**Background**

A fabrication group welds steel brackets and frames in small batches in its own workshops. It needs a six-axis arc welding robot arm on a pedestal, with wire feeder and torch, and a two-axis positioner beside it that turns the work. The group runs the cells itself and pays for every repair and lost shift. It will buy about 400 cells a year.

**Goals**

- Carry 10 kg at the tool flange, with the centre of mass up to 100 mm in front of it and 100 mm off its axis.
- Put the wrist centre at least 1,250 mm from the base axis, and swing through at least 300 degrees.
- Turn at 150 degrees/s or more in the three main axes and 350 degrees/s in the wrist.
- Return the wire tip to within 0.1 mm.
- Turn and tilt 500 kg of work and fixture, with the centre of mass up to 100 mm above the table and 100 mm off its axis.
- Weld with 1.2 mm wire at 300 A, half the time, without harm to the machine's bearings.
- Work inside frames and between clamps: the straight wrist may measure at most 200 mm across, and nothing on it may snag.

**Constraints**

- The level table stands no higher than 500 mm, for loading by hand and crane.
- Arm, pedestal, feeder, torch and positioner weigh at most 550 kg together.
- Controller and welding source have their own cabinets. The drives get 200 V.
- The torch takes the group's stock of M6 contact tips.
- Dust, smoke and spatter are constant.
- Motors, cables and wearing parts are changed on site with hand tools.
- Robot safety follows ISO 10218-1, and a runaway of the base, shoulder, elbow or tilt axis must be stopped mechanically.
- Factory cost: at most 30,000 dollars a cell, without the cabinets.

## Design

## What 10 kg costs at full stretch

1. **Reach.** The shoulder lies 150 mm out, the upper arm is 600, the elbow offset 200 and the forearm 640. The wrist centre reaches 150 + 600 + √(200² + 640²) = 1,420 mm. The table's centre stands 916 mm from the base axis, so 500 mm remain for far welds and a bent wrist.

2. **Drives.** I budget 11 kg for the upper arm, 22 for the elbow, 5 for the feeder, 9 for the forearm and 3 for the wrist.

| Axis | Static load, N m | Motor N m × ratio | Rated, N m | Degrees/s |
|---|---|---|---|---|
| J1 | none | 8 × 124 | 490 | 210 |
| J2 | 470 | 8 × 141 | 560 | 190 |
| J3 | 170 | 3 × 121 | 245 | 210 |
| J4 | 26 | 0.8 × 63.7 | 45 | 400 |
| J5 | 24 | 0.48 × 80 | 26 | 400 |
| J6 | 10 | 0.48 × 51.2 | 13 | 600 |
| Tilt | 1,230 | 8 × 221 | 1,410 | 120 |
| Table | 490 | 8 × 153 | 950 | 150 |

- J2: (11×0.3 + 22×0.65 + 5×0.6 + 9×0.98 + 3×1.3 + 10×1.49) × 9.81 = 470.
- J3: (22×0.15 + 9×0.38 + 3×0.68 + 10×0.89) × 9.81 = 170.
- J4 and J5: 10 × 9.81 × √(0.2² + 0.1²) = 22. Both also lift the wrist's own 2, and the one-sided forearm adds about 2 on J4.
- Tilt: the table top lies 129 mm above the axis, so 500 × 9.81 × √(0.229² + 0.1²) = 1,230.

Rated values are lower than motor times ratio, because of gear losses or the limits of reducers and bearings. Every motor has a brake.

## A torch cable kept off the clamps

3. **Cable inside.** A cable slung outside the wrist is cheaper, but catches on clamps. Ours runs from the feeder behind the elbow through a 60 mm bore in J4 and a 45 mm passage in the flange. A swivel coupling at the torch takes the twist.

4. **One-sided wrist.** A fork would carry J5 on both sides, but two such beams measure over 200 mm across. One beam keeps the straight wrist to about 165 mm at its widest diagonal, and leaves the cable's side open. The J5 and J6 motors sit back in the forearm and drive through hypoid gears, which keeps the centre free.

5. **J4 by spur gears.** A sixth bought reducer with a 60 mm bore would be simpler. The cost aim decides for three spur stages. The last gear is split, and six springs of about 68 N at 56 mm radius press its halves apart with 23 N m. This mesh shows no play until the load passes that.

6. **Looms through J1.** The servo loom (about 20 mm here) and welding loom (21 mm) rise side by side in a standing tube of 46 mm bore. A loop round the base would sweep the space beside it. The J1 motor therefore stands beside the axis and drives a hollow reducer through a 4:1 gear pair.

## Light where it swings, heavy where it stands

7. **Castings.** Turret, upper arm, elbow housing, gear head, forearm, side beam and wrist head are A356 sand castings. At 400 a year, die-casting tools for seven large pieces cost too much, and milling from solid wastes metal. The upper arm is a box of about 98 × 66 mm with 8 mm walls. J2's peak of 1,100 N m over its 55,000 mm³, with rounded corners, gives about 20 MPa, so stiffness and casting rule the wall. Base, positioner frame, cradle and tail cover are cast iron, where weight does little harm.

8. **Stops.** J1 has a 15 mm steel tongue that meets a hardened pin at 171 degrees each way. It bends at about 15 × 18²/4 × 355/39 = 11 kN if pushed at the middle of its overlap with the pin, or 16 kN at the pin's top, so a cheap plate gives way before the iron base. But at 210 degrees/s the stretched arm carries ½ × 64 kg m² × 3.67² = 430 J, all that the tongue takes (431 N m × 1 rad) before it slips off the pin. The motor's rotor adds about 120 J, and the motor may still push. The tongue must be thicker and its hold in the turret's aluminium stronger, as its two M10 screws would slip and crush their threads; the pin's seat must be checked for the higher force. J2's 32 mm posts stand 48 mm deep in the aluminium. For an estimated blow of 25 kN at 17 mm, the socket's edge sees 25,000/(32×48) × (4 + 6×17/48) = 100 MPa; half the depth would give 270. But arm and rotor carry about 390 J at 190 degrees/s, and the buffer is 12.5 mm thick: 390/0.0125 = 31 kN on average if it alone gives. The blow must be worked out and the buffer thickened to suit. J3 and the tilt have buffered posts, whose blows must be worked out too.

## 500 kg and 300 A on one turning table

9. **Cradle held at both ends.** An overhung cradle saves an upright, but puts up to 4,905 N × 0.274 m = 1,340 N m of tipping on the tilt reducer. A hollow trunnion in a ball bearing shares the load and lets the cables pass.

10. **Table height.** The tilt axis lies 286 mm up. The table's edge sweeps 233 mm round it, and the trough lies 238 below it, so work that overhangs the table limits the tilt. The table comes to 415 mm.

11. **Current return.** Laminate parts insulate the table from its reducer. Two 31.8 mm brushes on a copper ring take the current: 300 A/15.9 cm² = 19 A/cm². A return through the bearings would need no brushes, but would pit them.

## Making

- Sand castings: drafted, with mostly 3 to 6 mm of stock on machined faces.
- Gears: 16MnCr5, turned, hobbed and hardened. Flanks are not ground, which saves cost; the teeth are thinned for growth instead.
- Shafts without teeth, J5 hub, tool flange, trunnion and stop posts: 42CrMo4, turned.
- Sheet brackets, covers and hoods: laser-cut, folded where needed.
- Motor adapter, motor plate and wrist cover: milled from 6061. Faceplate and table: cut from steel plate and faced.
- Pedestal: 270 × 8 tube between 25 and 22 mm plates, welded; the top is faced and tapped afterwards.
- Insulators and duct tube: turned or cut laminate.
- Bought: eight servo motors, five cycloidal reducers, two hypoid sets, mitre gears, bearings, seals, feeder, swan neck, connectors.

## Assembly and repair

1. Anchor the pedestal; bolt on the base.
2. Fit the cable tube, J1 reducer, centre gear and turret, then lower in the J1 motor with its pinion.
3. Add the J2 reducer, motor and upper arm.
4. Build the elbow on the bench and screw it to the arm; add the forearm.
5. Build the wrist with its motors on the bench and join it to the forearm.
6. Fit feeder and torch. Draw the looms up through the base with the connector panel, then fit clips and covers.
7. Build and wire the positioner on trestles, then anchor it.
8. Fill the gear rooms and set each axis by its pair of zero holes.

Brushes come out from below with only the hood off. The wrist motors need the wrist unit taken off first.

## Check against the brief

- Payload 10 kg: drive torque met at standstill, with J5 the tightest at 24 of 26 N m; in motion to be tested.
- Reach and swing: met, 1,420 mm for 1,250 asked and 340 degrees for 300.
- Speeds: met by motor speed and ratio, 190 degrees/s at the slowest main axis against 150, and 400 in the wrist against 350.
- 0.1 mm at the wire: not met on a reversal, as J4's two faster stages may use about 0.1 mm each way, and J5's hypoid pair, with 0.02 mm of play at 36.5 mm radius and the wire 520 mm out, ½ × 0.02 × 520/36.5 = 0.14 mm. Programs would have to bring every axis to its point from the same side, so that the play falls the same way each time. The group must be asked for that, or these meshes need less play; the spread that remains is to be tested.
- 500 kg: drive torque met at standstill, 1,230 N m and about 30 for the cradle itself, of 1,410; the reducers' bearings are to be tested.
- 300 A: the bought couplings and neck are rated for 350 A and the two brushes for 200 A each; laminate at table and torch is to keep the current off the bearings; insulation and heating to be tested.
- Wrist size: met without a cable guard, about 165 mm. Snagging: not met, as the torch cable bows out about 15 mm past the beam beside J5. A smooth guard on the beam must cover the bow, and J5's swing be shortened to clear it; the guarded wrist is to be checked against the 200 mm.
- Table height: met, 415 of at most 500 mm.
- Mass: met by estimate, 130 + 59 + 9 + 295 = 493 of 550 kg.
- 200 V drives and M6 tips: met, by eight 200 V motors and a tip holder tapped M6.
- Dust and spatter: seals and plugs provided; to be tested.
- Repair on site: clips on the positioner's loom in the duct would be reached only from under the lifted frame. The loom therefore runs there in a smooth tube, whose 22 mm bore leaves the 19 mm loom 3 mm of room. It draws through from the tail end, and its contacts are set into the main socket afterwards. Motors unscrew with hand tools; spares for J4 to J6 must bring their pinions, which are glued on. To be tested.
- ISO 10218-1 and runaway stops: not met, as J1's stop is still too weak and those of J2, J3 and the tilt aren't shown to hold. Stops are fitted on all four axes; the rest is to be tested.
- Cost: not costed; to be priced against the 30,000 dollars before release. Sand castings, the J4 spur train and unground gears serve it.

Weak spots still open:

- The welding loom at J3 and the torch cable flex on radii of about 23 and 25 mm, where 38 is usual, so they are wearing parts until their routes get wider bends.
- Away from the joints, some cable runs hang free for 150 to 235 mm, and need more ties.
- The wrist axes and the table have no hard stops; the controller must limit them.
- The arm can reach the positioner and the work, which the controller must prevent.
- Skins of about 0.5 mm remain beside the gear head's screw wells and under the flange's pin hole; they carry nothing, but must be thickened or cut away.

Open points, which the model below doesn't show yet:

- No release without them: J1's thicker tongue with its stronger hold, the cable guard with J5's shorter swing, J2's thicker buffer, stops at J3 and the tilt that are shown to hold, the wider cable bends, and less play in the J4 and J5 meshes unless the group agrees to approach from one side.
- To be drawn as well: more cable ties, and the thin skins thickened or cut away.

design.py (build123d, millimetres) builds the pieces and their assembly, and ends with product, the parts list, where each made piece names the folder of its shop programs. Its other words: bodies: what moves as one, the first standing still; joins: how the copies of a body hold; joints: a tree, each at 0 in the pose drawn; couples: gears, screws, belts and cables; order: each copy with the way it comes from, and how far; show: about six seconds of the product at work; stands: false if it is held, hung or bolted down; mounted: what a wall, door or bench holds; yearly: how many are made in a year; spec: the ratings, loads, sizes and flows of such a product; drives: what moves each axis; tools: tool points with their payload; harnesses: wires and cables with their ends, holds and runs, cut to length. Part 1 of 6:

FILE: design.py
"""Six-axis hollow-wrist arc welding robot on its pedestal, with wire feeder, torch and two-axis positioner."""

import functools
import math
from collections import defaultdict, namedtuple

from build123d import *


# ---------------------------------------------------------------- how sizes are written
# Each link is drawn in its own frame: x forward, y to the left, z up.
# An outline is a list of corners (u, v, radius); u, v are (y, z) across X, (x, z) across Y and (x, y) across Z.
# A machined feature names the side that the tool comes from, and the two levels between which it cuts.
Cut = namedtuple("Cut", "kind side top bottom size points cored fine", defaults=(0, 0))  # fine: the pitch of a fine thread
Bolts = namedtuple("Bolts", "side seat joint m length points")  # seat: under the heads; joint: the tapped face
Turned = namedtuple("Turned", "outside inside", defaults=((),))  # steps (diameter, up to z), from z = 0
Grooves = namedtuple("Grooves", "d width starts")
Gear = namedtuple("Gear", "module teeth start end lash", defaults=(0.03,))  # lash: by so much each tooth is thinned
Spring = namedtuple("Spring", "outer wire coils fitted free")
Plug = namedtuple("Plug", "m pitch length collar height key")
Keyway = namedtuple("Keyway", "width reach")  # after DIN 6885: the key is h9 wide, the slot of a hub that slides on D10
Sheet = namedtuple("Sheet", "thickness outline holes flanges radius", defaults=((), (), 0))  # a hole is (u, v, d) or an outline
Flange = namedtuple("Flange", "start end angle outline holes flanges", defaults=((), ()))  # it lies left of start to end
Mount = namedtuple("Mount", "side level at turn")
Clip = namedtuple("Clip", "side level at turn bore")  # at: under the cable; turn: from there to the screw
Motor = namedtuple("Motor", "square body cap flange pilot spigot circle m shaft reach key")
Reducer = namedtuple("Reducer", "outer height spigot sunk carrier pilot lid flange", defaults=(0, None))

CLEARANCE = {3: 3.4, 4: 4.5, 5: 5.5, 6: 6.6, 8: 9, 10: 11, 12: 13.5, 16: 18}
COUNTERBORE = {3: 6.2, 4: 8, 5: 9.5, 6: 11, 8: 15, 10: 18, 12: 20, 16: 34}
PITCH = {3: 0.5, 4: 0.7, 5: 0.8, 6: 1, 8: 1.25, 10: 1.5, 12: 1.75, 16: 2}
SOCKET_HEAD = {3: (5.5, 2.5), 4: (7, 3), 5: (8.5, 4), 6: (10, 5), 8: (13, 6), 10: (16, 8), 12: (18, 10), 16: (24, 14)}
STOCK = 3  # left on cast faces that are machined
DRAFT = math.tan(math.radians(1.5))
LEAD_IN = 0.5
EDGE_BREAK = 0.3  # on cut edges that a hand meets
GRIP = 0.03  # interference of pressed rings
SLIP = 0.03  # play of keyed hubs
K5, H6 = 0.015, 0.01  # journals that bearings are pressed on, and seats that their outer rings slide into
NIP = 0.1  # a clamped ring stands so far out of its seat
END_ROOM = 0.6  # a floating outer ring stands so far off its seat's floor
PIN_OVER, POST_OVER = 0.015, 0.045  # so much over size are the ground seats of the J1 stop pin (m6) and the tilt stop (r6)
PIN_FIT = 0.02  # a dowel is so tight in the piece that keeps it, and so free in the other
DOWEL_SEAT = 5 - PIN_FIT
GAUGE_PIN = 4  # each axis has a pair of holes that line up at its zero, for mastering
PLUG, SMALL_PLUG = Plug(10, 1, 8, 14, 3, 5), Plug(6, 1, 6, 10, 3, 3)  # collar plugs after DIN 908; each seals on a machined face
LONG_PLUG = Plug(8, 1.25, 16, 12, 3, 4)  # for a thread in laminate
BLANKED_HOLE = 8  # in a sheet cover, shut by a rubber plug
PLUG_SUNK = PLUG.height + 0.5  # where something lies over a plug
CENTRE = [(0, 0)]


def polar(radius, angle, about=(0, 0)):
    return about[0] + radius * math.cos(math.radians(angle)), about[1] + radius * math.sin(math.radians(angle))


def ring_of(count, circle, first=0, about=(0, 0)):
    return [polar(circle / 2, first + 360 * k / count, about) for k in range(count)]


def grid(us, vs):
    return [(u, v) for u in us for v in vs]


def rect(u0, u1, v0, v1, r=0):
    return [(u0, v0, r), (u1, v0, r), (u1, v1, r), (u0, v1, r)]


def square(side, r=0, about=(0, 0)):
    return rect(about[0] - side / 2, about[0] + side / 2, about[1] - side / 2, about[1] + side / 2, r)


def octagon(side, corner, r=0, about=(0, 0)):
    a, b = side / 2, side / 2 - corner
    return [(about[0] + u, about[1] + v, r) for u, v in ((a, -b), (a, b), (b, a), (-b, a), (-a, b), (-a, -b), (-b, -a), (b, -a))]


def swung(outline, angle):
    return [(*polar(v, angle + 90, polar(u, angle)), r) for u, v, r in outline]


def sign(side):
    return 1 if side[0] == "+" else -1


def faced(side, level, outline, stock=STOCK):
    return Cut("face", side, level + sign(side) * stock, level, outline, CENTRE)


def pocket(side, top, bottom, outline):
    return Cut("pocket", side, top, bottom, outline, CENTRE)


def recess(side, top, bottom, d, points=CENTRE, cored=0):
    return Cut("recess", side, top, bottom, d, points, cored)


def seat(side, top, bottom, d, points=CENTRE, cored=0):
    """A bore of H7 with a lead-in."""
    return Cut("seat", side, top, bottom, d, points, cored)


def drilled(side, top, bottom, d, points=CENTRE):
    return Cut("drill", side, top, bottom, d, points)


def reamed(side, top, bottom, d, points=CENTRE):
    return Cut("ream", side, top, bottom, d, points)


def tapped(side, top, bottom, m, points=CENTRE):
    return Cut("tap", side, top, bottom, m, points)


def zero_mark(side, level, at):
    return Cut("counterbore", side, level + sign(side) * 2, level - sign(side) * 2, GAUGE_PIN, [at])


def plug_thread(side, face, end, points, plug=PLUG):
    return Cut("tap", side, face, end, plug.m, points, fine=plug.pitch * (plug.pitch != PITCH[plug.m]))


def plug_face(side, top, face, points, plug=PLUG):
    return Cut("counterbore", side, top, face, plug.collar + 1, points)


def grease_way(side, face, end, at, plug=PLUG):
    """A spot face in a cast wall, the thread of a plug, and the drilling on into the grease room."""
    under = face - sign(side) * (plug.length + 2)
    return [plug_face(side, face + sign(side) * STOCK, face, [at], plug), plug_thread(side, face, under, [at], plug), drilled(side, under, end, plug.m - plug.pitch, [at])]


def threads_for(bolts):
    return tapped(bolts.side, bolts.joint, bolts.seat - sign(bolts.side) * (bolts.length + 2 * PITCH[bolts.m]), bolts.m, bolts.points)


def holes_for(bolts):
    return drilled(bolts.side, bolts.seat, bolts.joint - sign(bolts.side), CLEARANCE[bolts.m], bolts.points)


def sunk_for(bolts, top):
    return Cut("counterbore", bolts.side, top, bolts.seat, COUNTERBORE[bolts.m], bolts.points)


def pitch_of(cut):
    return cut.fine or PITCH.get(cut.size, 0)


def drill_depth(cut):
    """How deep the drill's full diameter goes: under a tap or reamer it leaves room for the lead."""
    return abs(cut.top - cut.bottom) + {"tap": 2 * pitch_of(cut), "ream": 1, "deep seat": 0.6}.get(cut.kind, 0)


def motor_bolts(motor, side, face, length, about=(0, 0), under=0):
    return Bolts(side, face + sign(side) * (motor.flange + under), face, motor.m, length, ring_of(4, motor.circle, 45, about))


def tie_bolts(mount):
    return Bolts(mount.side, mount.level + sign(mount.side) * TIE_BRACKET.thickness, mount.level, 5, 10, [polar(r, mount.turn, mount.at) for r in TIE_HOLES])


def stop_bolts(side, face, points):
    floor = face - sign(side) * STOP_SPIGOT
    return Bolts(side, floor + sign(side) * STOP.inside[0][1], floor, 12, 40, points)


def stop_seats(bolts):
    return [seat(bolts.side, bolts.joint + sign(bolts.side) * STOP_SPIGOT, bolts.joint - sign(bolts.side) * 0.5, 20, bolts.points), threads_for(bolts)]


def socket_bolts(side, face, points):
    floor = face - sign(side) * J2_SOCKET[1]
    return Bolts(side, floor + sign(side) * J2_STOP.inside[0][1], floor, 8, 70, points)


def stop_sockets(bolts):
    return [seat(bolts.side, bolts.joint + sign(bolts.side) * J2_SOCKET[1], bolts.joint, J2_SOCKET[0], bolts.points), threads_for(bolts)]


def clip_bolt(clip):
    return Bolts(clip.side, clip.level + sign(clip.side) * CLIP_BAND, clip.level, 6, 12, [polar(clip.bore / 2 + CLIP_TAB, clip.turn, clip.at)])


# ---------------------------------------------------------------- what holds the cables
TIE_HOLES, TIE_LEVELS = (19, 32), (30, 52)
TIE_EDGE = [(u, level + v, 0) for level in TIE_LEVELS for u, v in ((0, -11), (2.5, -11), (2.5, -5), (0, -5))]
TIE_BRACKET = Sheet(4, [(8, -8, 0), (40, -8, 3), (40, 8, 3), (8, 8, 0)], [(r, 0, CLEARANCE[5]) for r in TIE_HOLES], [
    Flange((8, -8), (8, 8), 90, [(0, 0, 0), *TIE_EDGE, (0, 54, 3), (16, 54, 3), *((16 - u, v, r) for u, v, r in TIE_EDGE[::-1]), (16, 0, 0)])])
CLIP_BAND, CLIP_TAB = 2, 8

# ---------------------------------------------------------------- axes
PEDESTAL_HEIGHT = 370
SHOULDER = (150, 450)
UPPER_ARM_LENGTH = 600
ELBOW_OFFSET = 200
FOREARM_LENGTH = 640
FLANGE_DISTANCE = 100
POSITIONER_AT, POSITIONER_TURN, TILT_HEIGHT = (596, -695), -38, 286
POSE = {"J1": -42, "J2": 5, "J3": 36, "J4": -12, "J5": 62, "J6": 25, "tilt": 15, "table": 0}
TRAVEL = {"J1": (-170, 170), "J2": (-90, 160), "J3": (-220, 86), "J4": (-190, 190), "J5": (-140, 140), "J6": (-270, 270),
          "tilt": (-135, 135), "table": (-240, 240)}

# ---------------------------------------------------------------- bought drives
LARGE_MOTOR = Motor(130, 140, 38, 12, 110, 4, 145, 8, 19, 35, Keyway(6, 12.3))
MEDIUM_MOTOR = Motor(90, 122, 34, 10, 80, 3, 100, 6, 14, 30, Keyway(5, 9.3))
SMALL_MOTOR = Motor(60, 100, 24, 7, 50, 3, 70, 4, 8, 25, Keyway(2, 5))
WRIST_MOTOR = Motor(40, 104, 20, 5, 30, 2.5, 46, 3, 6, 25, Keyway(2, 4))
FLAT_SOCKET, FLAT_PLUG_LEAD = rect(-5, 5, -68, -46, 2), (-27, 0, -82)  # a wrist motor has one sealed socket, sunk in its side, for power, brake and encoder
MOTOR_SIZES = {"Large motor": LARGE_MOTOR, "Medium motor": MEDIUM_MOTOR, "Small motor": SMALL_MOTOR, "Wrist motor": WRIST_MOTOR}
J1_REDUCER = Reducer(228, 58, 186, 4, 176, 100)
J2_REDUCER = Reducer(160, 33, 128, 26, 112, 50, 3)
J3_REDUCER = Reducer(126, 32, 98, 24, 86, 40, 3)
POSITIONER_REDUCER = Reducer(200, 56, 160, 4, 150, 80)
TILT_REDUCER = Reducer(200, 76, 160, 4, 150, 80, flange=(236, 10))
PILOT_HEIGHT = 4
RATIO = {"J1": 31, "J2": 141, "J3": 121, "J5": 40, "J6": 8, "tilt": 221, "table": 153}

# ---------------------------------------------------------------- pedestal and base
FOOT_BOLTS = grid((-125, 125), (-125, 125))  # the robot's mounting face: four M16 on a 250 square
PEDESTAL_ANCHORS = Bolts("+Z", 25, 0, 16, 25, grid((-160, 160), (-160, 160)))
PEDESTAL_FOOT = Sheet(PEDESTAL_ANCHORS.seat, square(380, 8), [(0, 0, 60)])
PEDESTAL_TOP = Sheet(22, square(300, 8), [(0, 0, 60)])  # faced and tapped after welding
PEDESTAL_TUBE = (270, 8, PEDESTAL_HEIGHT - PEDESTAL_FOOT.thickness - PEDESTAL_TOP.thickness)  # diameter, wall, length
PEDESTAL_FOOT_CUTS = [holes_for(PEDESTAL_ANCHORS)]
PEDESTAL_TOP_CUTS = [tapped("+Z", PEDESTAL_TOP.thickness, -5, 16, FOOT_BOLTS)]

BASE_SIDE, BASE_TOP, BASE_DECK, BASE_BACK = 283, 222, 198, -143
BASE_WALL, BASE_WINDOW = 28, rect(-68, 68, 48, 192, 12)  # about as thick as the deck, so that the casting freezes evenly
BASE_FLANGE, PANEL_THICKNESS = 18, 6
BASE_PLAN = [(-133, -92, 14), (-75, -137, 90), (140, -137, 128), (140, 137, 128), (-75, 137, 90), (-133, 92, 14)]
BASE_BOLTS = Bolts("+Z", BASE_FLANGE + 3, 0, 16, 40, FOOT_BOLTS)
J1_CARRIER_BOLTS = Bolts("+Z", BASE_TOP + 40, BASE_TOP, 10, 60, ring_of(8, 136, 22.5))
PANEL_BOLTS = Bolts("-X", BASE_BACK - PANEL_THICKNESS, BASE_BACK, 6, 16, grid((-77, 77), (38, 200)))
TUBE_FOOT = BASE_TOP - PILOT_HEIGHT - 5
# The looms pass J1 in a standing tube with a bell-mouthed fairlead on each end
TUBE_NOSE, TUBE_LENGTH, FAIRLEAD_SOCKET, FAIRLEAD_FLARE = 8, 148, 7, 6
TUBE_ROOM = 0.3  # under its flange, which the O-ring holds up against the reducer's pilot, so that the carrier seats on the base alone
CABLE_TUBE = Turned([(50, TUBE_NOSE + TUBE_ROOM), (71, TUBE_NOSE + 1.6), (75.9, TUBE_NOSE + 5), (50, TUBE_LENGTH)], [(46, TUBE_LENGTH)])
FAIRLEAD = Turned([(60, 14)], [(50.1, FAIRLEAD_SOCKET), (46, 14)])  # glued on the tube's uncoated outside
J1_PIN, J1_PIN_AT, J1_PIN_FOOT = (20, 80), (125, 0), BASE_TOP - 55  # hardened, and seated deep, so that only the turret's tongue gives
J1_SEAT_UNDER = 0.01  # a light press for the ISO 8734 m6 pin, as the iron round it is brittle
J1_DRAIN_AT, J1_DRAIN_LEVEL, J1_DRAIN_FACE = (0, 62), 207, 130  # J1's grease leaves under the reducer, through its carrier
PANEL_PAD_TOP = 214
BASE_CUTS = [
    faced("-Z", 0, square(BASE_SIDE + 14)),
    faced("+Z", BASE_TOP, square(180)),
    seat("+Z", BASE_TOP, BASE_TOP - PILOT_HEIGHT - 0.5, J1_REDUCER.pilot, cored=36),
    seat("+Z", BASE_TOP - PILOT_HEIGHT - 0.5, TUBE_FOOT, 76, cored=36),
    recess("+Z", TUBE_FOOT, BASE_DECK - 1, 61, cored=36),
    drilled("+Z", BASE_TOP, J1_DRAIN_LEVEL, 8, [J1_DRAIN_AT]),
    tapped("+Z", BASE_TOP, BASE_DECK - 4, J1_CARRIER_BOLTS.m, J1_CARRIER_BOLTS.points),
    reamed("+Z", BASE_TOP - 1, J1_PIN_FOOT, J1_PIN[0] - J1_SEAT_UNDER, [J1_PIN_AT]),
    zero_mark("+Z", PANEL_PAD_TOP, (BASE_BACK + 8, 0)),
    drilled("-Z", 0, 20, CLEARANCE[BASE_BOLTS.m], FOOT_BOLTS),
    faced("-X", BASE_BACK, rect(-145, 145, -5, 220), 6),
    pocket("-X", BASE_BACK, -112, BASE_WINDOW),
    threads_for(PANEL_BOLTS),
]
BASE_DRAIN_CUTS = grease_way("+Y", J1_DRAIN_FACE, J1_DRAIN_AT[1] - 5, (J1_DRAIN_AT[0], J1_DRAIN_LEVEL))
MAIN_SOCKET_AT, BATTERY_AT, WELD_SOCKET_AT, FEEDER_SOCKET_AT, GAS_AT, EARTH_AT = (0, 80), (30, 152), (-50, 174), (-21, 170), (-52, 143), (-24, 134)
SOCKET_SCREWS, BATTERY_SCREWS = grid((-51.5, 51.5), (-16, 16)), grid((-31, 31), (-31, 31))  # a bulkhead housing of size 16B
SOCKET_WINDOW, BATTERY_WINDOW = (86, 35), 56
SCREEN_AT = (44, 111)  # the earth screw of the cable screens
# Each welding coupling is clamped between two insulating shells. The outer one passes the wall with a square spigot, and the inner one laps it
SHELL_D, SHELL_FLANGE, SHELL_SPIGOT, SHELL_REACH, SHELL_CUP, SHELL_BORE = 33, 4, 24, 8, 9, 18.2
SHELL_HOLE = square(SHELL_SPIGOT + 0.4, 8)
NECKS = {"Welding coupling": 25, "Feeder coupling": 13, "Gas coupling": 13}


def moved(points, by):
    return [(p[0] + by[0], p[1] + by[1], *p[2:]) for p in points]


def sized(points, d):
    return [(u, v, d) for u, v in points]


def socket_window(at):
    return moved(rect(-SOCKET_WINDOW[0] / 2, SOCKET_WINDOW[0] / 2, -SOCKET_WINDOW[1] / 2, SOCKET_WINDOW[1] / 2, 2), at)


CONNECTOR_PANEL = Sheet(PANEL_THICKNESS, rect(-85, 85, 29, 209, 6), [
    *sized(PANEL_BOLTS.points, CLEARANCE[6]), socket_window(MAIN_SOCKET_AT), square(BATTERY_WINDOW, 2, BATTERY_AT),
    moved(SHELL_HOLE, WELD_SOCKET_AT), (*FEEDER_SOCKET_AT, 14.4), (*GAS_AT, 12.4)])
PANEL_TIE = Mount("+X", BASE_BACK, (-11, 110), 180)
CONNECTOR_PANEL_CUTS = [tapped("+Z", PANEL_THICKNESS, -2, 4, moved(SOCKET_SCREWS, MAIN_SOCKET_AT) + moved(BATTERY_SCREWS, BATTERY_AT)),
                        tapped("+Z", PANEL_THICKNESS, -2, 5, [EARTH_AT, SCREEN_AT, *tie_bolts(PANEL_TIE).points])]
BATTERY_DEPTH, BOARD_SIZE, BOARD_HOLES = 56, (48, 40, 1.6), [(-19, 0), (19, 0)]  # the encoders' backup board
BOARD_BOLTS = Bolts("-Z", -BATTERY_DEPTH - 4 - BOARD_SIZE[2], -BATTERY_DEPTH - 4, 3, 8, BOARD_HOLES)
BATTERY_LID_BOLTS = Bolts("+Z", 7, 3, 4, 12, [(-23, 0), (23, 0)])
BATTERY_BOX_CUTS = [drilled("+Z", 3, -1, CLEARANCE[4], BATTERY_SCREWS), threads_for(BATTERY_LID_BOLTS), threads_for(BOARD_BOLTS)]

# ---------------------------------------------------------------- J1 and turret
TURRET_UNDER = BASE_TOP + J1_REDUCER.height
TURRET_FLOOR, TURRET_DECK, TURRET_RADIUS = 316, 344, 121
CENTRE_GEAR_LEVEL = TURRET_UNDER + 10
CENTRE_TEETH, J1_PINION_TEETH = Gear(1.5, 104, 0, 14, 0.04), Gear(1.5, 26, 0, 17, 0.04)


def centres(a, b):
    return a.module * (a.teeth + b.teeth) / 2


J1_MOTOR_ANGLE = 108
J1_MOTOR_AT = polar(centres(CENTRE_TEETH, J1_PINION_TEETH), J1_MOTOR_ANGLE)
CENTRE_GEAR = Turned([(159, 14), (66, 18), (60 + K5, 28)], [(70, 3), (53, 28)])
CENTRE_GEAR_BOLTS = Bolts("+Z", 8, 0, 5, 16, ring_of(6, 90))  # their heads pass the bearing
CENTRE_GEAR_CUTS = [sunk_for(CENTRE_GEAR_BOLTS, CENTRE_TEETH.end), holes_for(CENTRE_GEAR_BOLTS)]
J1_PINION = Turned([(42, 17), (34, 43), (30 + K5, 52), (29, 70)], [(26, 9), (LARGE_MOTOR.shaft + SLIP, 70)])
PINION_WASHER = 3  # hardened, as it bridges the pinion's bore under the screw that draws the pinion onto the motor's shoulder
PINION_BOLT = Bolts("-Z", J1_PINION.inside[0][1] - PINION_WASHER, 40, 6, 45, CENTRE)
# The reducer locates the centre gear and the motor its pinion; their ball bearings only steady them, and float
ADAPTER_HEIGHT, ADAPTER_SPIGOT, PINION_BEARING_LEVEL = 20, (70, 14), -12
ADAPTER_OUTLINE = octagon(LARGE_MOTOR.square + 2, 12, 4)
J1_MOTOR_BOLTS = motor_bolts(LARGE_MOTOR, "+Z", TURRET_DECK, 45, J1_MOTOR_AT, ADAPTER_HEIGHT)
ADAPTER_CUTS = [
    seat("+Z", ADAPTER_HEIGHT, ADAPTER_HEIGHT - 5.6, LARGE_MOTOR.pilot),
    drilled("+Z", ADAPTER_HEIGHT, -1, CLEARANCE[LARGE_MOTOR.m], ring_of(4, LARGE_MOTOR.circle, 45)),
    pocket("+Z", ADAPTER_HEIGHT, -1, rect(7, 53, -80, -61.5, 7)),  # room for the fairlead
    recess("+Z", ADAPTER_HEIGHT - 5.6, PINION_BEARING_LEVEL + 7, 54),
    seat("+Z", PINION_BEARING_LEVEL + 7, PINION_BEARING_LEVEL - END_ROOM, 42 + H6),
    recess("-Z", -ADAPTER_SPIGOT[1], PINION_BEARING_LEVEL + 1, 39),
]
TURRET_BOLTS = Bolts("+Z", TURRET_UNDER + 31, TURRET_UNDER, 8, 45, [polar(104, a) for a in (30, 48, 138, 170, 190, 218, 234, 250, 266, 282, 298, 314)])
J2_FACE, J2_MOTOR_FACE = -42, 5
J2_CASE_BOLTS = Bolts("-Y", J2_FACE - 23, J2_FACE, 6, 35, ring_of(12, 144, 0, SHOULDER))
J2_MOTOR_BOLTS = motor_bolts(LARGE_MOTOR, "+Y", J2_MOTOR_FACE, 25, SHOULDER)
TURRET_TOP = 540
TURRET_WALL = [(32, 277, 2), (206, 277, 10), (239, 400, 30), (239, 508, 22), (207, TURRET_TOP, 22), (93, TURRET_TOP, 22), (61, 508, 22), (61, 390, 40), (32, 334, 10)]
# Stops of J2 and J3: steel posts. One of each set wears a buffer, which meets the others 3 to 4 degrees past each end of the range.
STOP_SPIGOT, STOP_HEIGHT, BUFFER_LEVEL = 6, 30, 5
STOP, STOP_BUFFER = Turned([(19.97, STOP_SPIGOT), (26, 36)], [(12.5, 22), (18.5, 36)]), Turned([(40, 24)], [(25.6, 24)])
# J2's posts stand in deep sockets, which take the blow; their screws only keep them in
J2_SOCKET = (32, 48)
J2_POST_LENGTH = J2_SOCKET[1] + STOP_HEIGHT
J2_STOP, J2_BUFFER = Turned([(J2_SOCKET[0] - SLIP, J2_POST_LENGTH)], [(9, 58), (14, J2_POST_LENGTH)]), Turned([(56, 24)], [(31, 24)])
TURRET_LUGS, ARM_LUG = [polar(98, a, SHOULDER) for a in (211, 268)], polar(110, 94.5)
TURRET_STOP_BOLTS = socket_bolts("-Y", J2_FACE, TURRET_LUGS)
# Stop of J1: the tongue meets the base's pin at 171 degrees each way, and bends to take up a runaway
J1_STOP_FACE, J1_STOP_HALF = -116, [(9, BASE_TOP + 1, 3), (9, 282, 8), (42, 282, 5), (42, 308, 5)]
J1_STOP_BOLTS = Bolts("-X", J1_STOP_FACE - 15, J1_STOP_FACE, 10, 35, grid((-31, 31), (295,)))
J1_STOP = Sheet(15, J1_STOP_HALF + [(-y, z, r) for y, z, r in J1_STOP_HALF[::-1]])
J1_STOP_CUTS = [drilled("-Z", 0, 16, CLEARANCE[10], J1_STOP_BOLTS.points), zero_mark("-Z", 0, (0, BASE_TOP + 7))]
J2_GAUGE_AT, J2_OUTLET, J2_OUTLET_LEVEL = (48, 79), (SHOULDER[0], -7.5), TURRET_TOP - 2
GREASE_INLET = (-40, -30)
LOOP_TIE = Mount("+Z", TURRET_DECK, (-66, -34), 120)
# The loom bracket reaches over the fairlead, and holds the two looms side by side about the J1 axis
LOOM_TIE_LEVEL, LOOM_BRACKET_BOLTS = TURRET_DECK + 46, Bolts("+Z", TURRET_DECK + 4, TURRET_DECK, 5, 12, grid((-56, -42), (16,)))
LOOM_BRACKET = Sheet(4, [(-64, 6, 0), (-34, 6, 0), (-34, 24, 3), (-64, 24, 3)], sized(LOOM_BRACKET_BOLTS.points, CLEARANCE[5]), [
    Flange((-34, 6), (-64, 6), 90, [(0, 0, 0), (30, 0, 0), (30, 10, 4), (-8, 47, 4), (-28, 47, 3), (-28, 30, 3), (0, 13, 4)], [rect(-23, -18, 34, 42, 1)])])
TURRET_CUTS = [
    faced("-Z", TURRET_UNDER, rect(-125, 215, -125, 165), 5),
    seat("-Z", TURRET_UNDER, TURRET_UNDER + 5.6, J1_REDUCER.spigot + 0.1, cored=150),
    recess("-Z", TURRET_UNDER + 5.6, CENTRE_GEAR_LEVEL + 18, 166, cored=40),
    seat("-Z", CENTRE_GEAR_LEVEL + 18, CENTRE_GEAR_LEVEL + 28 + END_ROOM, 78 + H6, cored=40),
    recess("-Z", CENTRE_GEAR_LEVEL + 28 + END_ROOM, CENTRE_GEAR_LEVEL + 30, 72, cored=40),
    pocket("+Z", TURRET_DECK + 14, TURRET_DECK, rect(-116, 41.5, -62, 176, 11)),
    seat("+Z", TURRET_DECK, TURRET_DECK - 8.5, 72, cored=40),
    recess("+Z", TURRET_DECK - 8.5, CENTRE_GEAR_LEVEL + 29, 56, cored=40),
    seat("+Z", TURRET_DECK, TURRET_DECK - ADAPTER_SPIGOT[1] - 1.6, ADAPTER_SPIGOT[0], [J1_MOTOR_AT]),
    recess("+Z", TURRET_DECK - ADAPTER_SPIGOT[1] - 1.6, CENTRE_GEAR_LEVEL - 2.5, 46, [J1_MOTOR_AT]),
    threads_for(J1_MOTOR_BOLTS),
    plug_thread("+Z", TURRET_DECK, TURRET_DECK - 10, [GREASE_INLET]),
    drilled("+Z", TURRET_DECK - 10, CENTRE_GEAR_LEVEL + 17, PLUG.m - PLUG.pitch, [GREASE_INLET]),
    threads_for(LOOM_BRACKET_BOLTS),
    threads_for(tie_bolts(LOOP_TIE)),
    sunk_for(TURRET_BOLTS, TURRET_DECK),
    *grease_way("+Z", J2_OUTLET_LEVEL, SHOULDER[1] + 46, J2_OUTLET),
    drilled("-Z", TURRET_UNDER, TURRET_BOLTS.seat + 1, CLEARANCE[8], TURRET_BOLTS.points),
    recess("-Y", J2_FACE - STOCK, J2_FACE, J2_REDUCER.outer + 12, [SHOULDER], cored=96),
    seat("-Y", J2_FACE, J2_FACE + J2_REDUCER.sunk + 1.6, J2_REDUCER.spigot, [SHOULDER], cored=96),
    threads_for(J2_CASE_BOLTS),
    recess("-Y", J2_FACE - STOCK - 1, J2_FACE, 56, TURRET_LUGS),
    *stop_sockets(TURRET_STOP_BOLTS),
    reamed("-Y", J2_FACE, J2_FACE + 20, GAUGE_PIN + PIN_FIT, moved([J2_GAUGE_AT], SHOULDER)),
    pocket("+Y", J2_MOTOR_FACE + STOCK, J2_MOTOR_FACE, square(LARGE_MOTOR.square + 4, 14, SHOULDER)),
    seat("+Y", J2_MOTOR_FACE, J2_MOTOR_FACE - 5.6, LARGE_MOTOR.pilot, [SHOULDER], cored=96),
    threads_for(J2_MOTOR_BOLTS),
    drilled("+Y", 29, J2_FACE + 20, 6, moved([J2_GAUGE_AT], SHOULDER)),
    faced("-X", J1_STOP_FACE, rect(-50, 50, 270, 318), 6),
    threads_for(J1_STOP_BOLTS),
]

# ---------------------------------------------------------------- upper arm
J3_AT = (0, UPPER_ARM_LENGTH)
J3_FACE, J3_MOTOR_FACE = -58, -12
ARM_J2_FACE, ARM_J3_FACE = J2_FACE - J2_REDUCER.height, J3_FACE - J3_REDUCER.height
ARM_OUTER, ARM_INNER, ARM_WALL, ARM_EDGE = -192, -126, 8, 10
ARM_SIDE = [(-78, -78, 78), (78, -78, 78), (78, 40, 150), (50, 190, 400), (49, 470, 400), (63, 570, 150), (63, 663, 63),
            (-63, 663, 63), (-63, 570, 150), (-49, 470, 400), (-50, 190, 400), (-78, 40, 150)]
ARM_BACK = [(-112, -90, 0), (-136, 0, 200), (ARM_OUTER, 185, 150), (ARM_OUTER, 520, 100), (-138, 675, 0)]  # the outer face, across X
ARM_BELLY = [(ARM_J2_FACE - 3, -90, 0), (ARM_J2_FACE - 3, 84, 60), (ARM_INNER, 205, 150), (ARM_INNER, 470, 100), (ARM_J3_FACE - 3, 535, 40), (ARM_J3_FACE - 3, 675, 0)]
ARM_CORE_HOLES, ARM_CORE_HOLE = [(0, 235), (0, 335), (0, 435)], 30
ARM_J2_BOLTS = Bolts("-Y", -100, ARM_J2_FACE, 10, 40, [polar(42, a + b) for a in (90, 210, 330) for b in (-28, 0, 28)])
ARM_J3_BOLTS = Bolts("-Y", -112, ARM_J3_FACE, 8, 35, [polar(31, a + b, J3_AT) for a in (90, 210, 330) for b in (-28, 0, 28)])
ARM_HUBS = [((0, 0), 120, ARM_J2_BOLTS, J2_REDUCER), (J3_AT, 92, ARM_J3_BOLTS, J3_REDUCER)]  # centre, recess, screws, reducer
J3_STOP_FACE, J3_GAUGE_AT = ARM_J3_FACE - 8, (42, -55.5)
ARM_J2_STOP, ARM_J3_STOP = socket_bolts("+Y", ARM_J2_FACE, [ARM_LUG]), stop_bolts("+Y", J3_STOP_FACE, [(0, UPPER_ARM_LENGTH - 78)])
ARM_FEED_RIB, ARM_FEED_AT = 42, (-108, ARM_LUG[1])  # inside, it leads from a riser on the side wall to the boss of the J2 stop
COVER_POSTS, COVER_POST = [(20, 215), (-20, 300), (-20, 410), (20, 495)], Turned([(12, 20)], [(6.6, 20)])
COVER_SEAT = ARM_OUTER + 2
ARM_COVER_BOLTS = Bolts("-Y", COVER_SEAT - 23, COVER_SEAT, 6, 35, COVER_POSTS)
TRANSPORT_BOLTS = Bolts("-Y", -131, -131, 6, 12, [(-68.5, 0), (68.5, 0)])  # they blank the threads of the transport stay
UPPER_ARM_CUTS = [
    faced("+Y", ARM_J2_FACE, rect(-75, 75, -75, 142)),
    faced("+Y", ARM_J3_FACE, square(112, 0, J3_AT)),
    *[cut for at, d, bolts, reducer in ARM_HUBS for cut in (
        seat("+Y", bolts.joint, bolts.joint - PILOT_HEIGHT - 0.5, reducer.pilot, [at]),
        drilled("+Y", bolts.joint, bolts.seat - STOCK - 1, CLEARANCE[bolts.m], bolts.points),
        recess("-Y", bolts.seat - STOCK, bolts.seat, d - 8, [at]),
        plug_thread("-Y", bolts.seat, bolts.joint, [at]))],
    recess("+Y", ARM_J3_FACE, J3_STOP_FACE, 42, ARM_J3_STOP.points),
    *stop_sockets(ARM_J2_STOP),
    *stop_seats(ARM_J3_STOP),
    drilled("+Y", ARM_J2_FACE - 3, ARM_J2_FACE - 9, GAUGE_PIN, [J2_GAUGE_AT]),
    drilled("+Y", ARM_J3_FACE - 3, ARM_J3_FACE - 9, GAUGE_PIN, moved([J3_GAUGE_AT], J3_AT)),
    Cut("counterbore", "-Y", ARM_OUTER - 1, COVER_SEAT, 15, COVER_POSTS),
    threads_for(ARM_COVER_BOLTS),
    sunk_for(TRANSPORT_BOLTS, -139),
    threads_for(TRANSPORT_BOLTS),
]
# The servo loom runs under the cover, the welding loom outside it.
COVER_CLIPS, COVER_TIES = [Clip("-Y", ARM_COVER_BOLTS.seat, (0, z), 0, 21) for z in (146, 530)], (165, 245, 340, 435, 512)
ARM_COVER = Sheet(3, rect(-31, 31, 134, 542, 6), [
    *((-x, z, CLEARANCE[6]) for x, z in COVER_POSTS + [clip_bolt(clip).points[0] for clip in COVER_CLIPS]),
    *(rect(x - 2, x + 2, z - 3.5, z + 3.5, 1) for x, z in grid((-6, 6), COVER_TIES))])

# ---------------------------------------------------------------- elbow and J4
J4_AT = (0, ELBOW_OFFSET)
ELBOW_BACK, ELBOW_FLOOR, ELBOW_FRONT, HEAD_NOSE, FOREARM_ROOT = 50, 64, 108, 164, 166
J4_TEETH, J4_SLOW_TEETH = Gear(1.25, 112, 42, 52, 0.04), Gear(1.25, 20, 32, 48)
J4_WHEEL_TEETH, J4_FAST_TEETH, J4_MOTOR_TEETH = Gear(1, 64, 0, 10), Gear(1, 18, 17, 30), Gear(1, 20, 0, 10, 0.035)
J4_ANGLES = (-62, 244, 165)  # from each shaft of the train to the next
J4_SLOW_AT = polar(centres(J4_TEETH, J4_SLOW_TEETH), J4_ANGLES[0], J4_AT)
J4_FAST_AT = polar(centres(J4_WHEEL_TEETH, J4_FAST_TEETH), J4_ANGLES[1], J4_SLOW_AT)
J4_MOTOR_AT = polar(centres(J4_WHEEL_TEETH, J4_MOTOR_TEETH), J4_ANGLES[2], J4_FAST_AT)
GEARBOX = [(82, 92, 14), (82, 234, 10), (34, 282, 10), (-34, 282, 10), (-82, 234, 10), (-82, 166, 10), (-55, 128, 14), (-55, 66, 10), (-34, 44, 10), (46, 44, 14)]
GEAR_ROOM = [(75, 102, 30), (75, 231, 70), (31, 275, 70), (-31, 275, 70), (-75, 231, 70), (-75, 169, 60), (-36, 128, 12), (-36, 84, 20), (-4, 53, 25), (42, 53, 30)]
HEAD_BOLTS = Bolts("+X", ELBOW_FRONT + 18, ELBOW_FRONT, 5, 30, [*(polar(81, a, J4_AT) for a in (22.5, 67.5, 112.5, 157.5, 202.5)), (-46, 112), (-32, 58), (74, 92)])
J3_CASE_BOLTS = Bolts("-Y", J3_FACE - 23, J3_FACE, 5, 35, ring_of(12, 112))
J3_MOTOR_BOLTS = motor_bolts(MEDIUM_MOTOR, "+Y", J3_MOTOR_FACE, 20)
J4_MOTOR_BOLTS = motor_bolts(SMALL_MOTOR, "-X", ELBOW_BACK, 16, J4_MOTOR_AT)
FEEDER_BRACKET_BOLTS = Bolts("-X", ELBOW_BACK - 6, ELBOW_BACK, 5, 14, [(26, 114), (62, 114), (62, 146)])
ELBOW_CHEEK = [(-68, -68, 68), (14, -68, 60), (80, -52, 10), (80, 4, 20), (102, 34, 10), (102, 68, 2), (-68, 68, 68)]
CABLE_BOX_BOLTS = Bolts("+Y", J3_MOTOR_FACE + 4, J3_MOTOR_FACE, 5, 12, [(68, -40), (68, 0)])
HEAD_DOWELS, OIL_PLUGS, OIL_PLUG_LEVEL = [(-46, 88), (62, 73.5)], [(18, 60), (66, 122)], ELBOW_FRONT + 20
BORE_TIE, ELBOW_SIDE = Mount("-X", ELBOW_BACK, polar(44, 215, J4_AT), 215), -54
CLIP_PAD, CLIP_SLANT = (84, 93), 65  # both looms leave their clips upward, over the sweep of the arm's stop
WELD_CLIP, SERVO_CLIP = (Clip("-Y", ELBOW_SIDE, polar(12, turn, CLIP_PAD), turn, bore) for turn, bore in ((CLIP_SLANT, 21), (CLIP_SLANT + 180, 17)))
ELBOW_STOP_FACE, J3_OUTLET, J3_OUTLET_LEVEL = J3_FACE + 4, (-24.5, 0), -66
ELBOW_STOP_BOLT = stop_bolts("-Y", ELBOW_STOP_FACE, [polar(86, 23)])
ELBOW_CUTS = [
    faced("+X", ELBOW_FRONT, rect(-85, 85, 40, 285), 5),
    pocket("+X", ELBOW_FRONT, ELBOW_FLOOR, GEAR_ROOM),
    seat("+X", ELBOW_FLOOR, ELBOW_BACK - 6, 110, [J4_AT], cored=96),
    seat("+X", ELBOW_FLOOR, ELBOW_FLOOR - 5, 19 + H6, [J4_SLOW_AT, J4_FAST_AT]),
    recess("+X", ELBOW_FLOOR - 5, ELBOW_FLOOR - 6, 16, [J4_SLOW_AT, J4_FAST_AT]),
    recess("+X", ELBOW_FLOOR, ELBOW_BACK, 26, [J4_MOTOR_AT]),
    threads_for(HEAD_BOLTS),
    reamed("+X", ELBOW_FRONT, ELBOW_FRONT - 14, DOWEL_SEAT, HEAD_DOWELS),
    pocket("-X", ELBOW_BACK - 5, ELBOW_BACK, rect(-96, 96, 69.5, 296, 11)),
    seat("-X", ELBOW_BACK, ELBOW_BACK + 4.6, SMALL_MOTOR.pilot, [J4_MOTOR_AT]),
    threads_for(FEEDER_BRACKET_BOLTS),
    threads_for(tie_bolts(BORE_TIE)),
    *grease_way("-X", J3_OUTLET_LEVEL, -33, J3_OUTLET),
    recess("-Y", J3_FACE - STOCK, J3_FACE, J3_REDUCER.outer + 12, cored=66),
    seat("-Y", J3_FACE, J3_FACE + J3_REDUCER.sunk + 1.6, J3_REDUCER.spigot, cored=66),
    threads_for(J3_CASE_BOLTS),
    recess("-Y", J3_FACE, ELBOW_STOP_FACE, 30, ELBOW_STOP_BOLT.points),
    *stop_seats(ELBOW_STOP_BOLT),
    drilled("-Y", J3_FACE, J3_MOTOR_FACE + STOCK + 1, GAUGE_PIN, [J3_GAUGE_AT]),
    pocket("-Y", ELBOW_SIDE - 6, ELBOW_SIDE, moved(swung(rect(-38, 40, -10, 10, 6), CLIP_SLANT), CLIP_PAD)),
    *(threads_for(clip_bolt(clip)) for clip in (WELD_CLIP, SERVO_CLIP)),
    pocket("+Y", J3_MOTOR_FACE + STOCK, J3_MOTOR_FACE, [(-80, -80, 11), (116, -80, 11), (116, 40, 11), (46, 40, 0), (46, 80, 11), (-80, 80, 11)]),
    seat("+Y", J3_MOTOR_FACE, J3_MOTOR_FACE - 4.6, MEDIUM_MOTOR.pilot, cored=66),
    threads_for(CABLE_BOX_BOLTS),
]
CHEEK_HOLES = grid((14, 40), (-48,))  # two threads for fittings
ELBOW_JIG_CUTS = [threads_for(J3_MOTOR_BOLTS), threads_for(J4_MOTOR_BOLTS), tapped("+Z", 68, 58, 6, CHEEK_HOLES)]
J4_BEARING_LEVEL = 120
J4_CLAMP_BOLTS = Bolts("-X", J4_BEARING_LEVEL - 5, J4_BEARING_LEVEL + NIP, 4, 12, ring_of(8, 130, 0, J4_AT))
GEAR_HEAD_CUTS = [
    faced("-X", ELBOW_FRONT, rect(-85, 85, 35, 285)),
    recess("-X", ELBOW_FRONT, J4_CLAMP_BOLTS.joint, 139, [J4_AT], cored=92),
    seat("-X", J4_CLAMP_BOLTS.joint, J4_BEARING_LEVEL + 16, 120, [J4_AT], cored=92),
    recess("-X", J4_BEARING_LEVEL + 16, HEAD_NOSE - 11, 105, [J4_AT], cored=92),
    seat("-X", ELBOW_FRONT, ELBOW_FRONT + 5, 19 + H6, [J4_FAST_AT]),
    seat("-X", ELBOW_FRONT, ELBOW_FRONT + 6, 22 + H6, [J4_SLOW_AT]),
    recess("-X", ELBOW_FRONT + 5, ELBOW_FRONT + 7, 17, [J4_SLOW_AT, J4_FAST_AT]),
    reamed("-X", ELBOW_FRONT, ELBOW_FRONT + 12, 5.02, HEAD_DOWELS),
    threads_for(J4_CLAMP_BOLTS),
    faced("+X", HEAD_NOSE, square(130, 0, J4_AT)),
    seat("+X", HEAD_NOSE, HEAD_NOSE - 12.5, 110, [J4_AT], cored=92),
    sunk_for(HEAD_BOLTS, HEAD_NOSE - 12),
    plug_face("+X", OIL_PLUG_LEVEL + 10, OIL_PLUG_LEVEL, OIL_PLUGS),
    plug_thread("+X", OIL_PLUG_LEVEL, ELBOW_FRONT - 3.5, OIL_PLUGS),
    drilled("-X", ELBOW_FRONT, HEAD_BOLTS.seat + 1, CLEARANCE[5], HEAD_BOLTS.points),
]
GEAR_HEAD_JIG_CUTS = [zero_mark("+Z", ELBOW_OFFSET + 65, (HEAD_NOSE - 5, 0))]
# The J4 gear is split. Six springs turn its thin half against the thick one with 23 N m, so that the pair fills the pinion's gaps.
# Each spring lies half in a pocket of the gear and half in a window of the ring, and bears on one end of each.
# The collar is pressed home on a ground step, which leaves the ring, ground on both faces, its end play.
SCISSOR_WIDTH, SCISSOR_PLAY, SCISSOR_JOURNAL, FACE_STOCK = 4, 0.08, 94, 0.15
SCISSOR_STEP, SCISSOR_FACES = J4_TEETH.end + SCISSOR_WIDTH + SCISSOR_PLAY, (FACE_STOCK, FACE_STOCK + SCISSOR_WIDTH)
J4_GEAR = Turned([(90, J4_TEETH.start), (142.5, J4_TEETH.end), (SCISSOR_JOURNAL, SCISSOR_STEP), (90, 70)], [(81, 56), (60, 66), (80, 70)])
SCISSOR_TEETH, SCISSOR_SPRING = J4_TEETH._replace(start=0, end=sum(SCISSOR_FACES)), Spring(7, 1.2, 7, 16, 20.5)
SCISSOR_RING, SCISSOR_COLLAR = Turned([(142.5, SCISSOR_TEETH.end)], [(SCISSOR_JOURNAL + SLIP, SCISSOR_TEETH.end)]), Turned([(122, 4)], [(90 - 2 * GRIP, 4)])
SPRING_RADIUS, SPRING_ANGLES, SPRING_HALF = 56, range(0, 360, 60), SCISSOR_SPRING.fitted / 2
SPRING_POCKETS, SPRING_WINDOWS = ([swung(rect(SPRING_RADIUS - 5.5, SPRING_RADIUS + 5.5, -SPRING_HALF - back, SPRING_HALF + on, 2), a) for a in SPRING_ANGLES] for back, on in ((0, 1), (1, 0)))
SETTING_PIN = [polar(64.5, 30)]  # a 3 mm pin keeps the halves in line until they are in mesh
SCISSOR_RING_CUTS = [*(pocket("+Z", SCISSOR_TEETH.end, -0.5, window) for window in SPRING_WINDOWS), drilled("+Z", SCISSOR_TEETH.end, -1, 3, SETTING_PIN)]
SCISSOR_GRINDING = [faced(side, level, square(150)) for side, level in zip(("-Z", "+Z"), SCISSOR_FACES)]
J4_SPINDLE = Turned([(80, 19.8), (90, 52.8)], [(60, 52.8)])
SPINDLE_NOSE = FOREARM_ROOT + 3
FOREARM_BOLTS = Bolts("-X", ELBOW_BACK + 56, SPINDLE_NOSE, 5, 75, ring_of(8, 70, 22.5))

J4_GEAR_CUTS = [drilled("+Z", 66, 55, CLEARANCE[5], FOREARM_BOLTS.points), *(pocket("+Z", J4_TEETH.end, J4_TEETH.end - 3.6, room) for room in SPRING_POCKETS),
                drilled("+Z", J4_TEETH.end, J4_TEETH.end - 6, 3, SETTING_PIN)]
J4_SPINDLE_CUTS = [drilled("+Z", 52.8, -1, CLEARANCE[5], FOREARM_BOLTS.points)]
J4_CLAMP_RING = Turned([(138, 5)], [(108, 5)])
J4_CLAMP_RING_CUTS = [drilled("+Z", 5, -1, CLEARANCE[4], moved(J4_CLAMP_BOLTS.points, (0, -ELBOW_OFFSET)))]
JOURNAL = 10.01  # m5, for the 10 mm bearings
J4_SLOW_SHAFT = Turned([(JOURNAL, 5), (12.5, 18), (14 + GRIP, 29), (18, 32), (27.5, 48), (12, 48.8), (JOURNAL, 55)])
J4_FAST_SHAFT = Turned([(JOURNAL, 16), (14, 17), (20, 30), (12, 48.8), (JOURNAL, 54)])
J4_FAST_WHEEL, J4_FAST_KEYWAY = Turned([(66, 10)], [(10, 10)]), Keyway(3, 6.4)
J4_SLOW_WHEEL, J4_SLOW_KEYWAY = Turned([(66, 10)], [(14, 10)]), Keyway(5, 9.3)
J4_WHEEL_LEVELS = (6, 19)  # along the fast and the slow shaft
J4_KEYS = [(3, 8, 3.2, 7), (5, 10, 4.1, 18.6)]  # width, length, its floor's distance from the axis, its start along the shaft
J4_FAST_SHAFT_CUTS, J4_SLOW_SHAFT_CUTS = ([pocket("+X", floor + 0.6 * width, floor, rect(-width / 2, width / 2, z, z + length, width / 2))] for width, length, floor, z in J4_KEYS)
J4_MOTOR_PINION = Turned([(22, 10)], [(SMALL_MOTOR.shaft + SLIP, 10)])

# ---------------------------------------------------------------- forearm and side beam
FOREARM_END, BEAM_ROOT, BEAM_SHOULDER, BEAM_OUTER, BEAM_INNER, BEAM_HALF = 468, 476, 510, -101, -25, 54
# x, right side, left side, half height, right and left corner facets
FOREARM_ROWS = [(FOREARM_ROOT - STOCK, -58, 58, 58, 33, 33), (205, -68, 52, 55, 28, 31), (312, BEAM_OUTER - 1, 45, BEAM_HALF, 13, 30), (FOREARM_END + STOCK, BEAM_OUTER - 1, 42, BEAM_HALF, 13, 30)]
FOREARM_ROOM = [(186, -57, 49, 50, 27, 29), (205, -62, 46, 49, 25, 28), (312, -90, 39, 48, 10, 27), (336, -90, 39, 48, 10, 27)]
FOREARM_MOUTH = [(392, 60, 0), (440, BEAM_INNER, 12), (500, BEAM_INNER, 0), (500, 60, 0)]
BEAM_SECTION = [(BEAM_OUTER, -41, 6), (-88, -BEAM_HALF, 6), (BEAM_INNER, -BEAM_HALF, 5), (BEAM_INNER, BEAM_HALF, 5), (-88, BEAM_HALF, 6), (BEAM_OUTER, 41, 6)]
BEAM_BOLTS = Bolts("+X", BEAM_SHOULDER, FOREARM_END, 5, 55, [(-52, -47.5), (-31, -40), (-31, 40), (-52, 47.5)])
BEAM_OUTER_BOLT = Bolts("-X", 448, BEAM_ROOT, 6, 40, [(-93, 0)])  # under the forearm cover
BEAM_DOWELS = [(-82, -46), (-82, 46)]
FOREARM_COVER_BOLTS = Bolts("-Y", BEAM_OUTER - 1, BEAM_OUTER + 1, 4, 10, grid((328, 456), (-33, 33)))
FOREARM_BLANK = (333, -11)
FOREARM_COVER = Sheet(2, rect(320, 464, -40, 40, 6), [*sized(FOREARM_COVER_BOLTS.points, CLEARANCE[4]), (*FOREARM_BLANK, BLANKED_HOLE)])
# The window opens on the plugs of both wrist motors and on the post that their loom is tied to
TIE_POST, FOREARM_POST = Turned([(13, 3), (9.96, 47)]), Mount("+Z", -BEAM_HALF - 0.5, (333, -76), 90)
TIE_POST_CUTS = [drilled("+X", 5, -6, 6, [(0, 41)])]
FOREARM_POST_CUTS = [Cut("counterbore", "-Z", FOREARM_POST.level - 1, FOREARM_POST.level + 3, 14, [FOREARM_POST.at]), reamed("-Z", FOREARM_POST.level + 3, FOREARM_POST.level + 19, 10, [FOREARM_POST.at])]
FOREARM_CUTS = [
    faced("-Y", FOREARM_COVER_BOLTS.joint, rect(295, 475, -46, 46)),
    pocket("-Y", FOREARM_COVER_BOLTS.joint, -86, rect(336, BEAM_OUTER_BOLT.seat, -32, 32, 11)),
    pocket("-Y", FOREARM_COVER_BOLTS.joint, -86, rect(325, 360, -24, 24, 11)),
    tapped("-Y", FOREARM_COVER_BOLTS.joint, -88, 4, FOREARM_COVER_BOLTS.points),
    faced("-X", FOREARM_ROOT, square(120)),
    seat("-X", FOREARM_ROOT, SPINDLE_NOSE, 90, cored=50),
    recess("-X", SPINDLE_NOSE, 188, 60, cored=50),
    threads_for(FOREARM_BOLTS),
    faced("+X", FOREARM_END, rect(-104, -22, -56, 56), 5),
    pocket("+X", FOREARM_END, 444, rect(-79, -36, -42, 42, 4.5)),
    threads_for(BEAM_BOLTS),
    drilled("+X", FOREARM_END, BEAM_OUTER_BOLT.seat - 1, CLEARANCE[6], BEAM_OUTER_BOLT.points),
    reamed("+X", FOREARM_END, FOREARM_END - 9, 5.02, BEAM_DOWELS),
]
# two blanked threads for a cable holder, on the forearm's top
FOREARM_TOP_BOLTS = Bolts("+Z", 54, 54, 4, 8, grid((222,), (-36, -10)))
FOREARM_TOP_CUTS = [sunk_for(FOREARM_TOP_BOLTS, 56), threads_for(FOREARM_TOP_BOLTS), zero_mark("+Z", 57.5, (FOREARM_ROOT + 5, 0))]
J5_AT = (FOREARM_LENGTH, 0)
WRIST_WHEEL_TEETH, WRIST_PINION_TEETH = Gear(0.8, 38, 0, 8), Gear(0.8, 19, 0, 10, 0.035)
SHAFT_PLANE, HYPOID_OFFSET, WRIST_MOTOR_ANGLE = -81, 18, 7.5
WRIST_SHAFTS = [(SHAFT_PLANE, HYPOID_OFFSET), (SHAFT_PLANE, -HYPOID_OFFSET)]  # J5 above, J6 below
WRIST_MOTORS = [polar(centres(WRIST_WHEEL_TEETH, WRIST_PINION_TEETH), way * WRIST_MOTOR_ANGLE, at) for way, at in zip((1, -1), WRIST_SHAFTS)]
SHAFT_BEARINGS, SHAFT_BEARING_WIDTH = (498, 573), 12  # the first takes the thrust, the second the pinion's side load
WRIST_WHEEL_LEVEL = 484
END_WASHER, END_SCREW = 2.5, (3, 10)  # they clamp the gears and bearings on each wrist shaft against the thrust
WRIST_WHEEL, WRIST_WHEEL_KEYWAY = Turned([(32, 8), (12.5, 14)], [(8, 14)]), Keyway(2, 5)
WRIST_PINION = Turned([(16.8, 10)], [(WRIST_MOTOR.shaft + SLIP, 10)])
WRIST_MOTOR_BOLTS = [motor_bolts(WRIST_MOTOR, "-X", FOREARM_END, 12, at) for at in WRIST_MOTORS]
MOTOR_PLATE_CUTS = [
    seat("-X", FOREARM_END, FOREARM_END + 3, WRIST_MOTOR.pilot, WRIST_MOTORS),
    recess("-X", FOREARM_END + 3, BEAM_ROOT + 1, 19, WRIST_MOTORS),
    tapped("-X", FOREARM_END, BEAM_ROOT + 1, WRIST_MOTOR.m, WRIST_MOTOR_BOLTS[0].points + WRIST_MOTOR_BOLTS[1].points),
    drilled("-X", FOREARM_END, BEAM_ROOT + 1, CLEARANCE[5], BEAM_BOLTS.points),
    drilled("-X", FOREARM_END, BEAM_ROOT + 1, CLEARANCE[6], BEAM_OUTER_BOLT.points),
    reamed("-X", FOREARM_END, BEAM_ROOT + 1, 5.02, BEAM_DOWELS),
]
DRUM_RADIUS, DRUM_INNER, DRUM_OUTER, SHANK_INNER = 56, -53, -96, -62
J5_BEARING_LEVELS = (-58, -66)
BEAM_SIDE = [(BEAM_ROOT - STOCK, -BEAM_HALF, 1), (560, -51, 200), (620, -DRUM_RADIUS, 100), (FOREARM_LENGTH + DRUM_RADIUS, -DRUM_RADIUS, DRUM_RADIUS),
             (FOREARM_LENGTH + DRUM_RADIUS, DRUM_RADIUS, DRUM_RADIUS), (620, DRUM_RADIUS, 100), (560, 51, 200), (BEAM_ROOT - STOCK, BEAM_HALF, 1)]
WRIST_COVER_OUTLINE = [(574, -36, 8), (606, -55, 20), (695, -55, 55), (695, 55, 55), (606, 55, 20), (574, 36, 8)]
WRIST_COVER_FACE = DRUM_OUTER - 6
WRIST_COVER_BOLTS = Bolts("-Y", DRUM_OUTER - 2.5, DRUM_OUTER, 4, 10, [*(polar(49.5, a, J5_AT) for a in (-125, -75, -25, 25, 75, 125)), (588, -33), (588, 33)])
WRIST_PLUGS = [polar(36, a, J5_AT) for a in (90, -90)]  # grease inlet and outlet
WRIST_COVER_CUTS = [sunk_for(WRIST_COVER_BOLTS, WRIST_COVER_FACE), holes_for(WRIST_COVER_BOLTS), plug_thread("-Y", WRIST_COVER_FACE, DRUM_OUTER + 3, WRIST_PLUGS),
                    recess("+Y", DRUM_OUTER, DRUM_OUTER - 4.2, 18, [J5_AT])]
J5_CLAMP_BOLTS = Bolts("-Y", J5_BEARING_LEVELS[1] - 2.91, J5_BEARING_LEVELS[1] + NIP, 3, 8, ring_of(8, 76, 0, J5_AT))
KEEPER_BOLTS = Bolts("-X", SHAFT_BEARINGS[0] - 2.91, SHAFT_BEARINGS[0] + NIP, 3, 8, [(-79, 0), (-64, -26), (-64, 26)])
KEEPER_HALF = [(-57, 33, 5), (-84, 33, 2), (-84, 27, 2), (-72, 27, 9), (-72, 9, 9), (-85, 9, 2)]
KEEPER = Sheet(3, KEEPER_HALF + [(y, -z, r) for y, z, r in KEEPER_HALF[::-1]])  # clamps both thrust bearings
KEEPER_CUTS = [Cut("countersink", "-Z", 0, 4, 3, KEEPER_BOLTS.points)]
SIDE_BEAM_CUTS = [
    pocket("-Y", BEAM_OUTER - 1, DRUM_OUTER, [(573, -37, 9), (626, -68, 9), (710, -68, 9), (710, 68, 9), (626, 68, 9), (573, 37, 9)]),
    recess("-Y", DRUM_OUTER, J5_CLAMP_BOLTS.joint, 88, [J5_AT], cored=50),
    seat("-Y", J5_CLAMP_BOLTS.joint, J5_BEARING_LEVELS[0], 66, [J5_AT], cored=50),
    Cut("bore", "-Y", J5_BEARING_LEVELS[0], DRUM_INNER + STOCK + 1, 63, [J5_AT], 50),
    threads_for(WRIST_COVER_BOLTS),
    threads_for(J5_CLAMP_BOLTS),
    faced("+Y", DRUM_INNER, square(2 * DRUM_RADIUS, 0, J5_AT)),
    faced("-X", BEAM_ROOT, rect(-104, -22, -56, 56)),
    pocket("-X", BEAM_ROOT, KEEPER_BOLTS.joint, rect(-87, -47, -35, 35, 9)),
    recess("-X", BEAM_ROOT, KEEPER_BOLTS.joint, 34, WRIST_SHAFTS),
    seat("-X", KEEPER_BOLTS.joint, SHAFT_BEARINGS[0] + SHAFT_BEARING_WIDTH, 26, WRIST_SHAFTS),
    drilled("-X", SHAFT_BEARINGS[0] + SHAFT_BEARING_WIDTH, SHAFT_BEARINGS[1] - 1, 22, WRIST_SHAFTS),  # the needle ring passes freely; the drill's cone leads it in
    Cut("deep seat", "-X", SHAFT_BEARINGS[1] - 1, SHAFT_BEARINGS[1] + SHAFT_BEARING_WIDTH, 21 - GRIP, WRIST_SHAFTS),
    drilled("-X", SHAFT_BEARINGS[1] + SHAFT_BEARING_WIDTH, 606, 16, WRIST_SHAFTS),
    threads_for(KEEPER_BOLTS),
    threads_for(BEAM_OUTER_BOLT),
    drilled("-X", BEAM_ROOT, BEAM_SHOULDER + 4, CLEARANCE[5], BEAM_BOLTS.points),
    reamed("-X", BEAM_ROOT, BEAM_ROOT + 9, DOWEL_SEAT, BEAM_DOWELS),
    pocket("+Y", BEAM_INNER + 1, -58, rect(BEAM_SHOULDER, BEAM_SHOULDER + 24, -66, 66, 9)),
]
# The motors' spur pairs, the mitre pair and the J6 pair each have a grease inlet and an outlet, on opposite sides: spot face, end of the drilling, place
BEAM_PORTS, HEAD_PORTS = [(52, 33, (487, -67))], [(47.5, 26, (66, -19)), (30.5, 15, (15.5, -38))]


def port_pairs(ports):
    return [cut for face, end, at in ports for side in ("+Z", "-Z") for cut in grease_way(side, sign(side) * face, sign(side) * end, at, SMALL_PLUG)]


BEAM_PORT_CUTS = port_pairs(BEAM_PORTS)
SIDE_BEAM_JIG_CUTS = [zero_mark("+X", FOREARM_LENGTH + DRUM_RADIUS - 1, (-65, 0))]

# ---------------------------------------------------------------- wrist head, J5 hub and J6
J6_TEETH, J6_PINION_TEETH = Gear(1, 64, 7, 17, 0.05), Gear(1, 20, 54, 61.5, 0.04)
J6_PINION_AT = (-centres(J6_TEETH, J6_PINION_TEETH), 0)
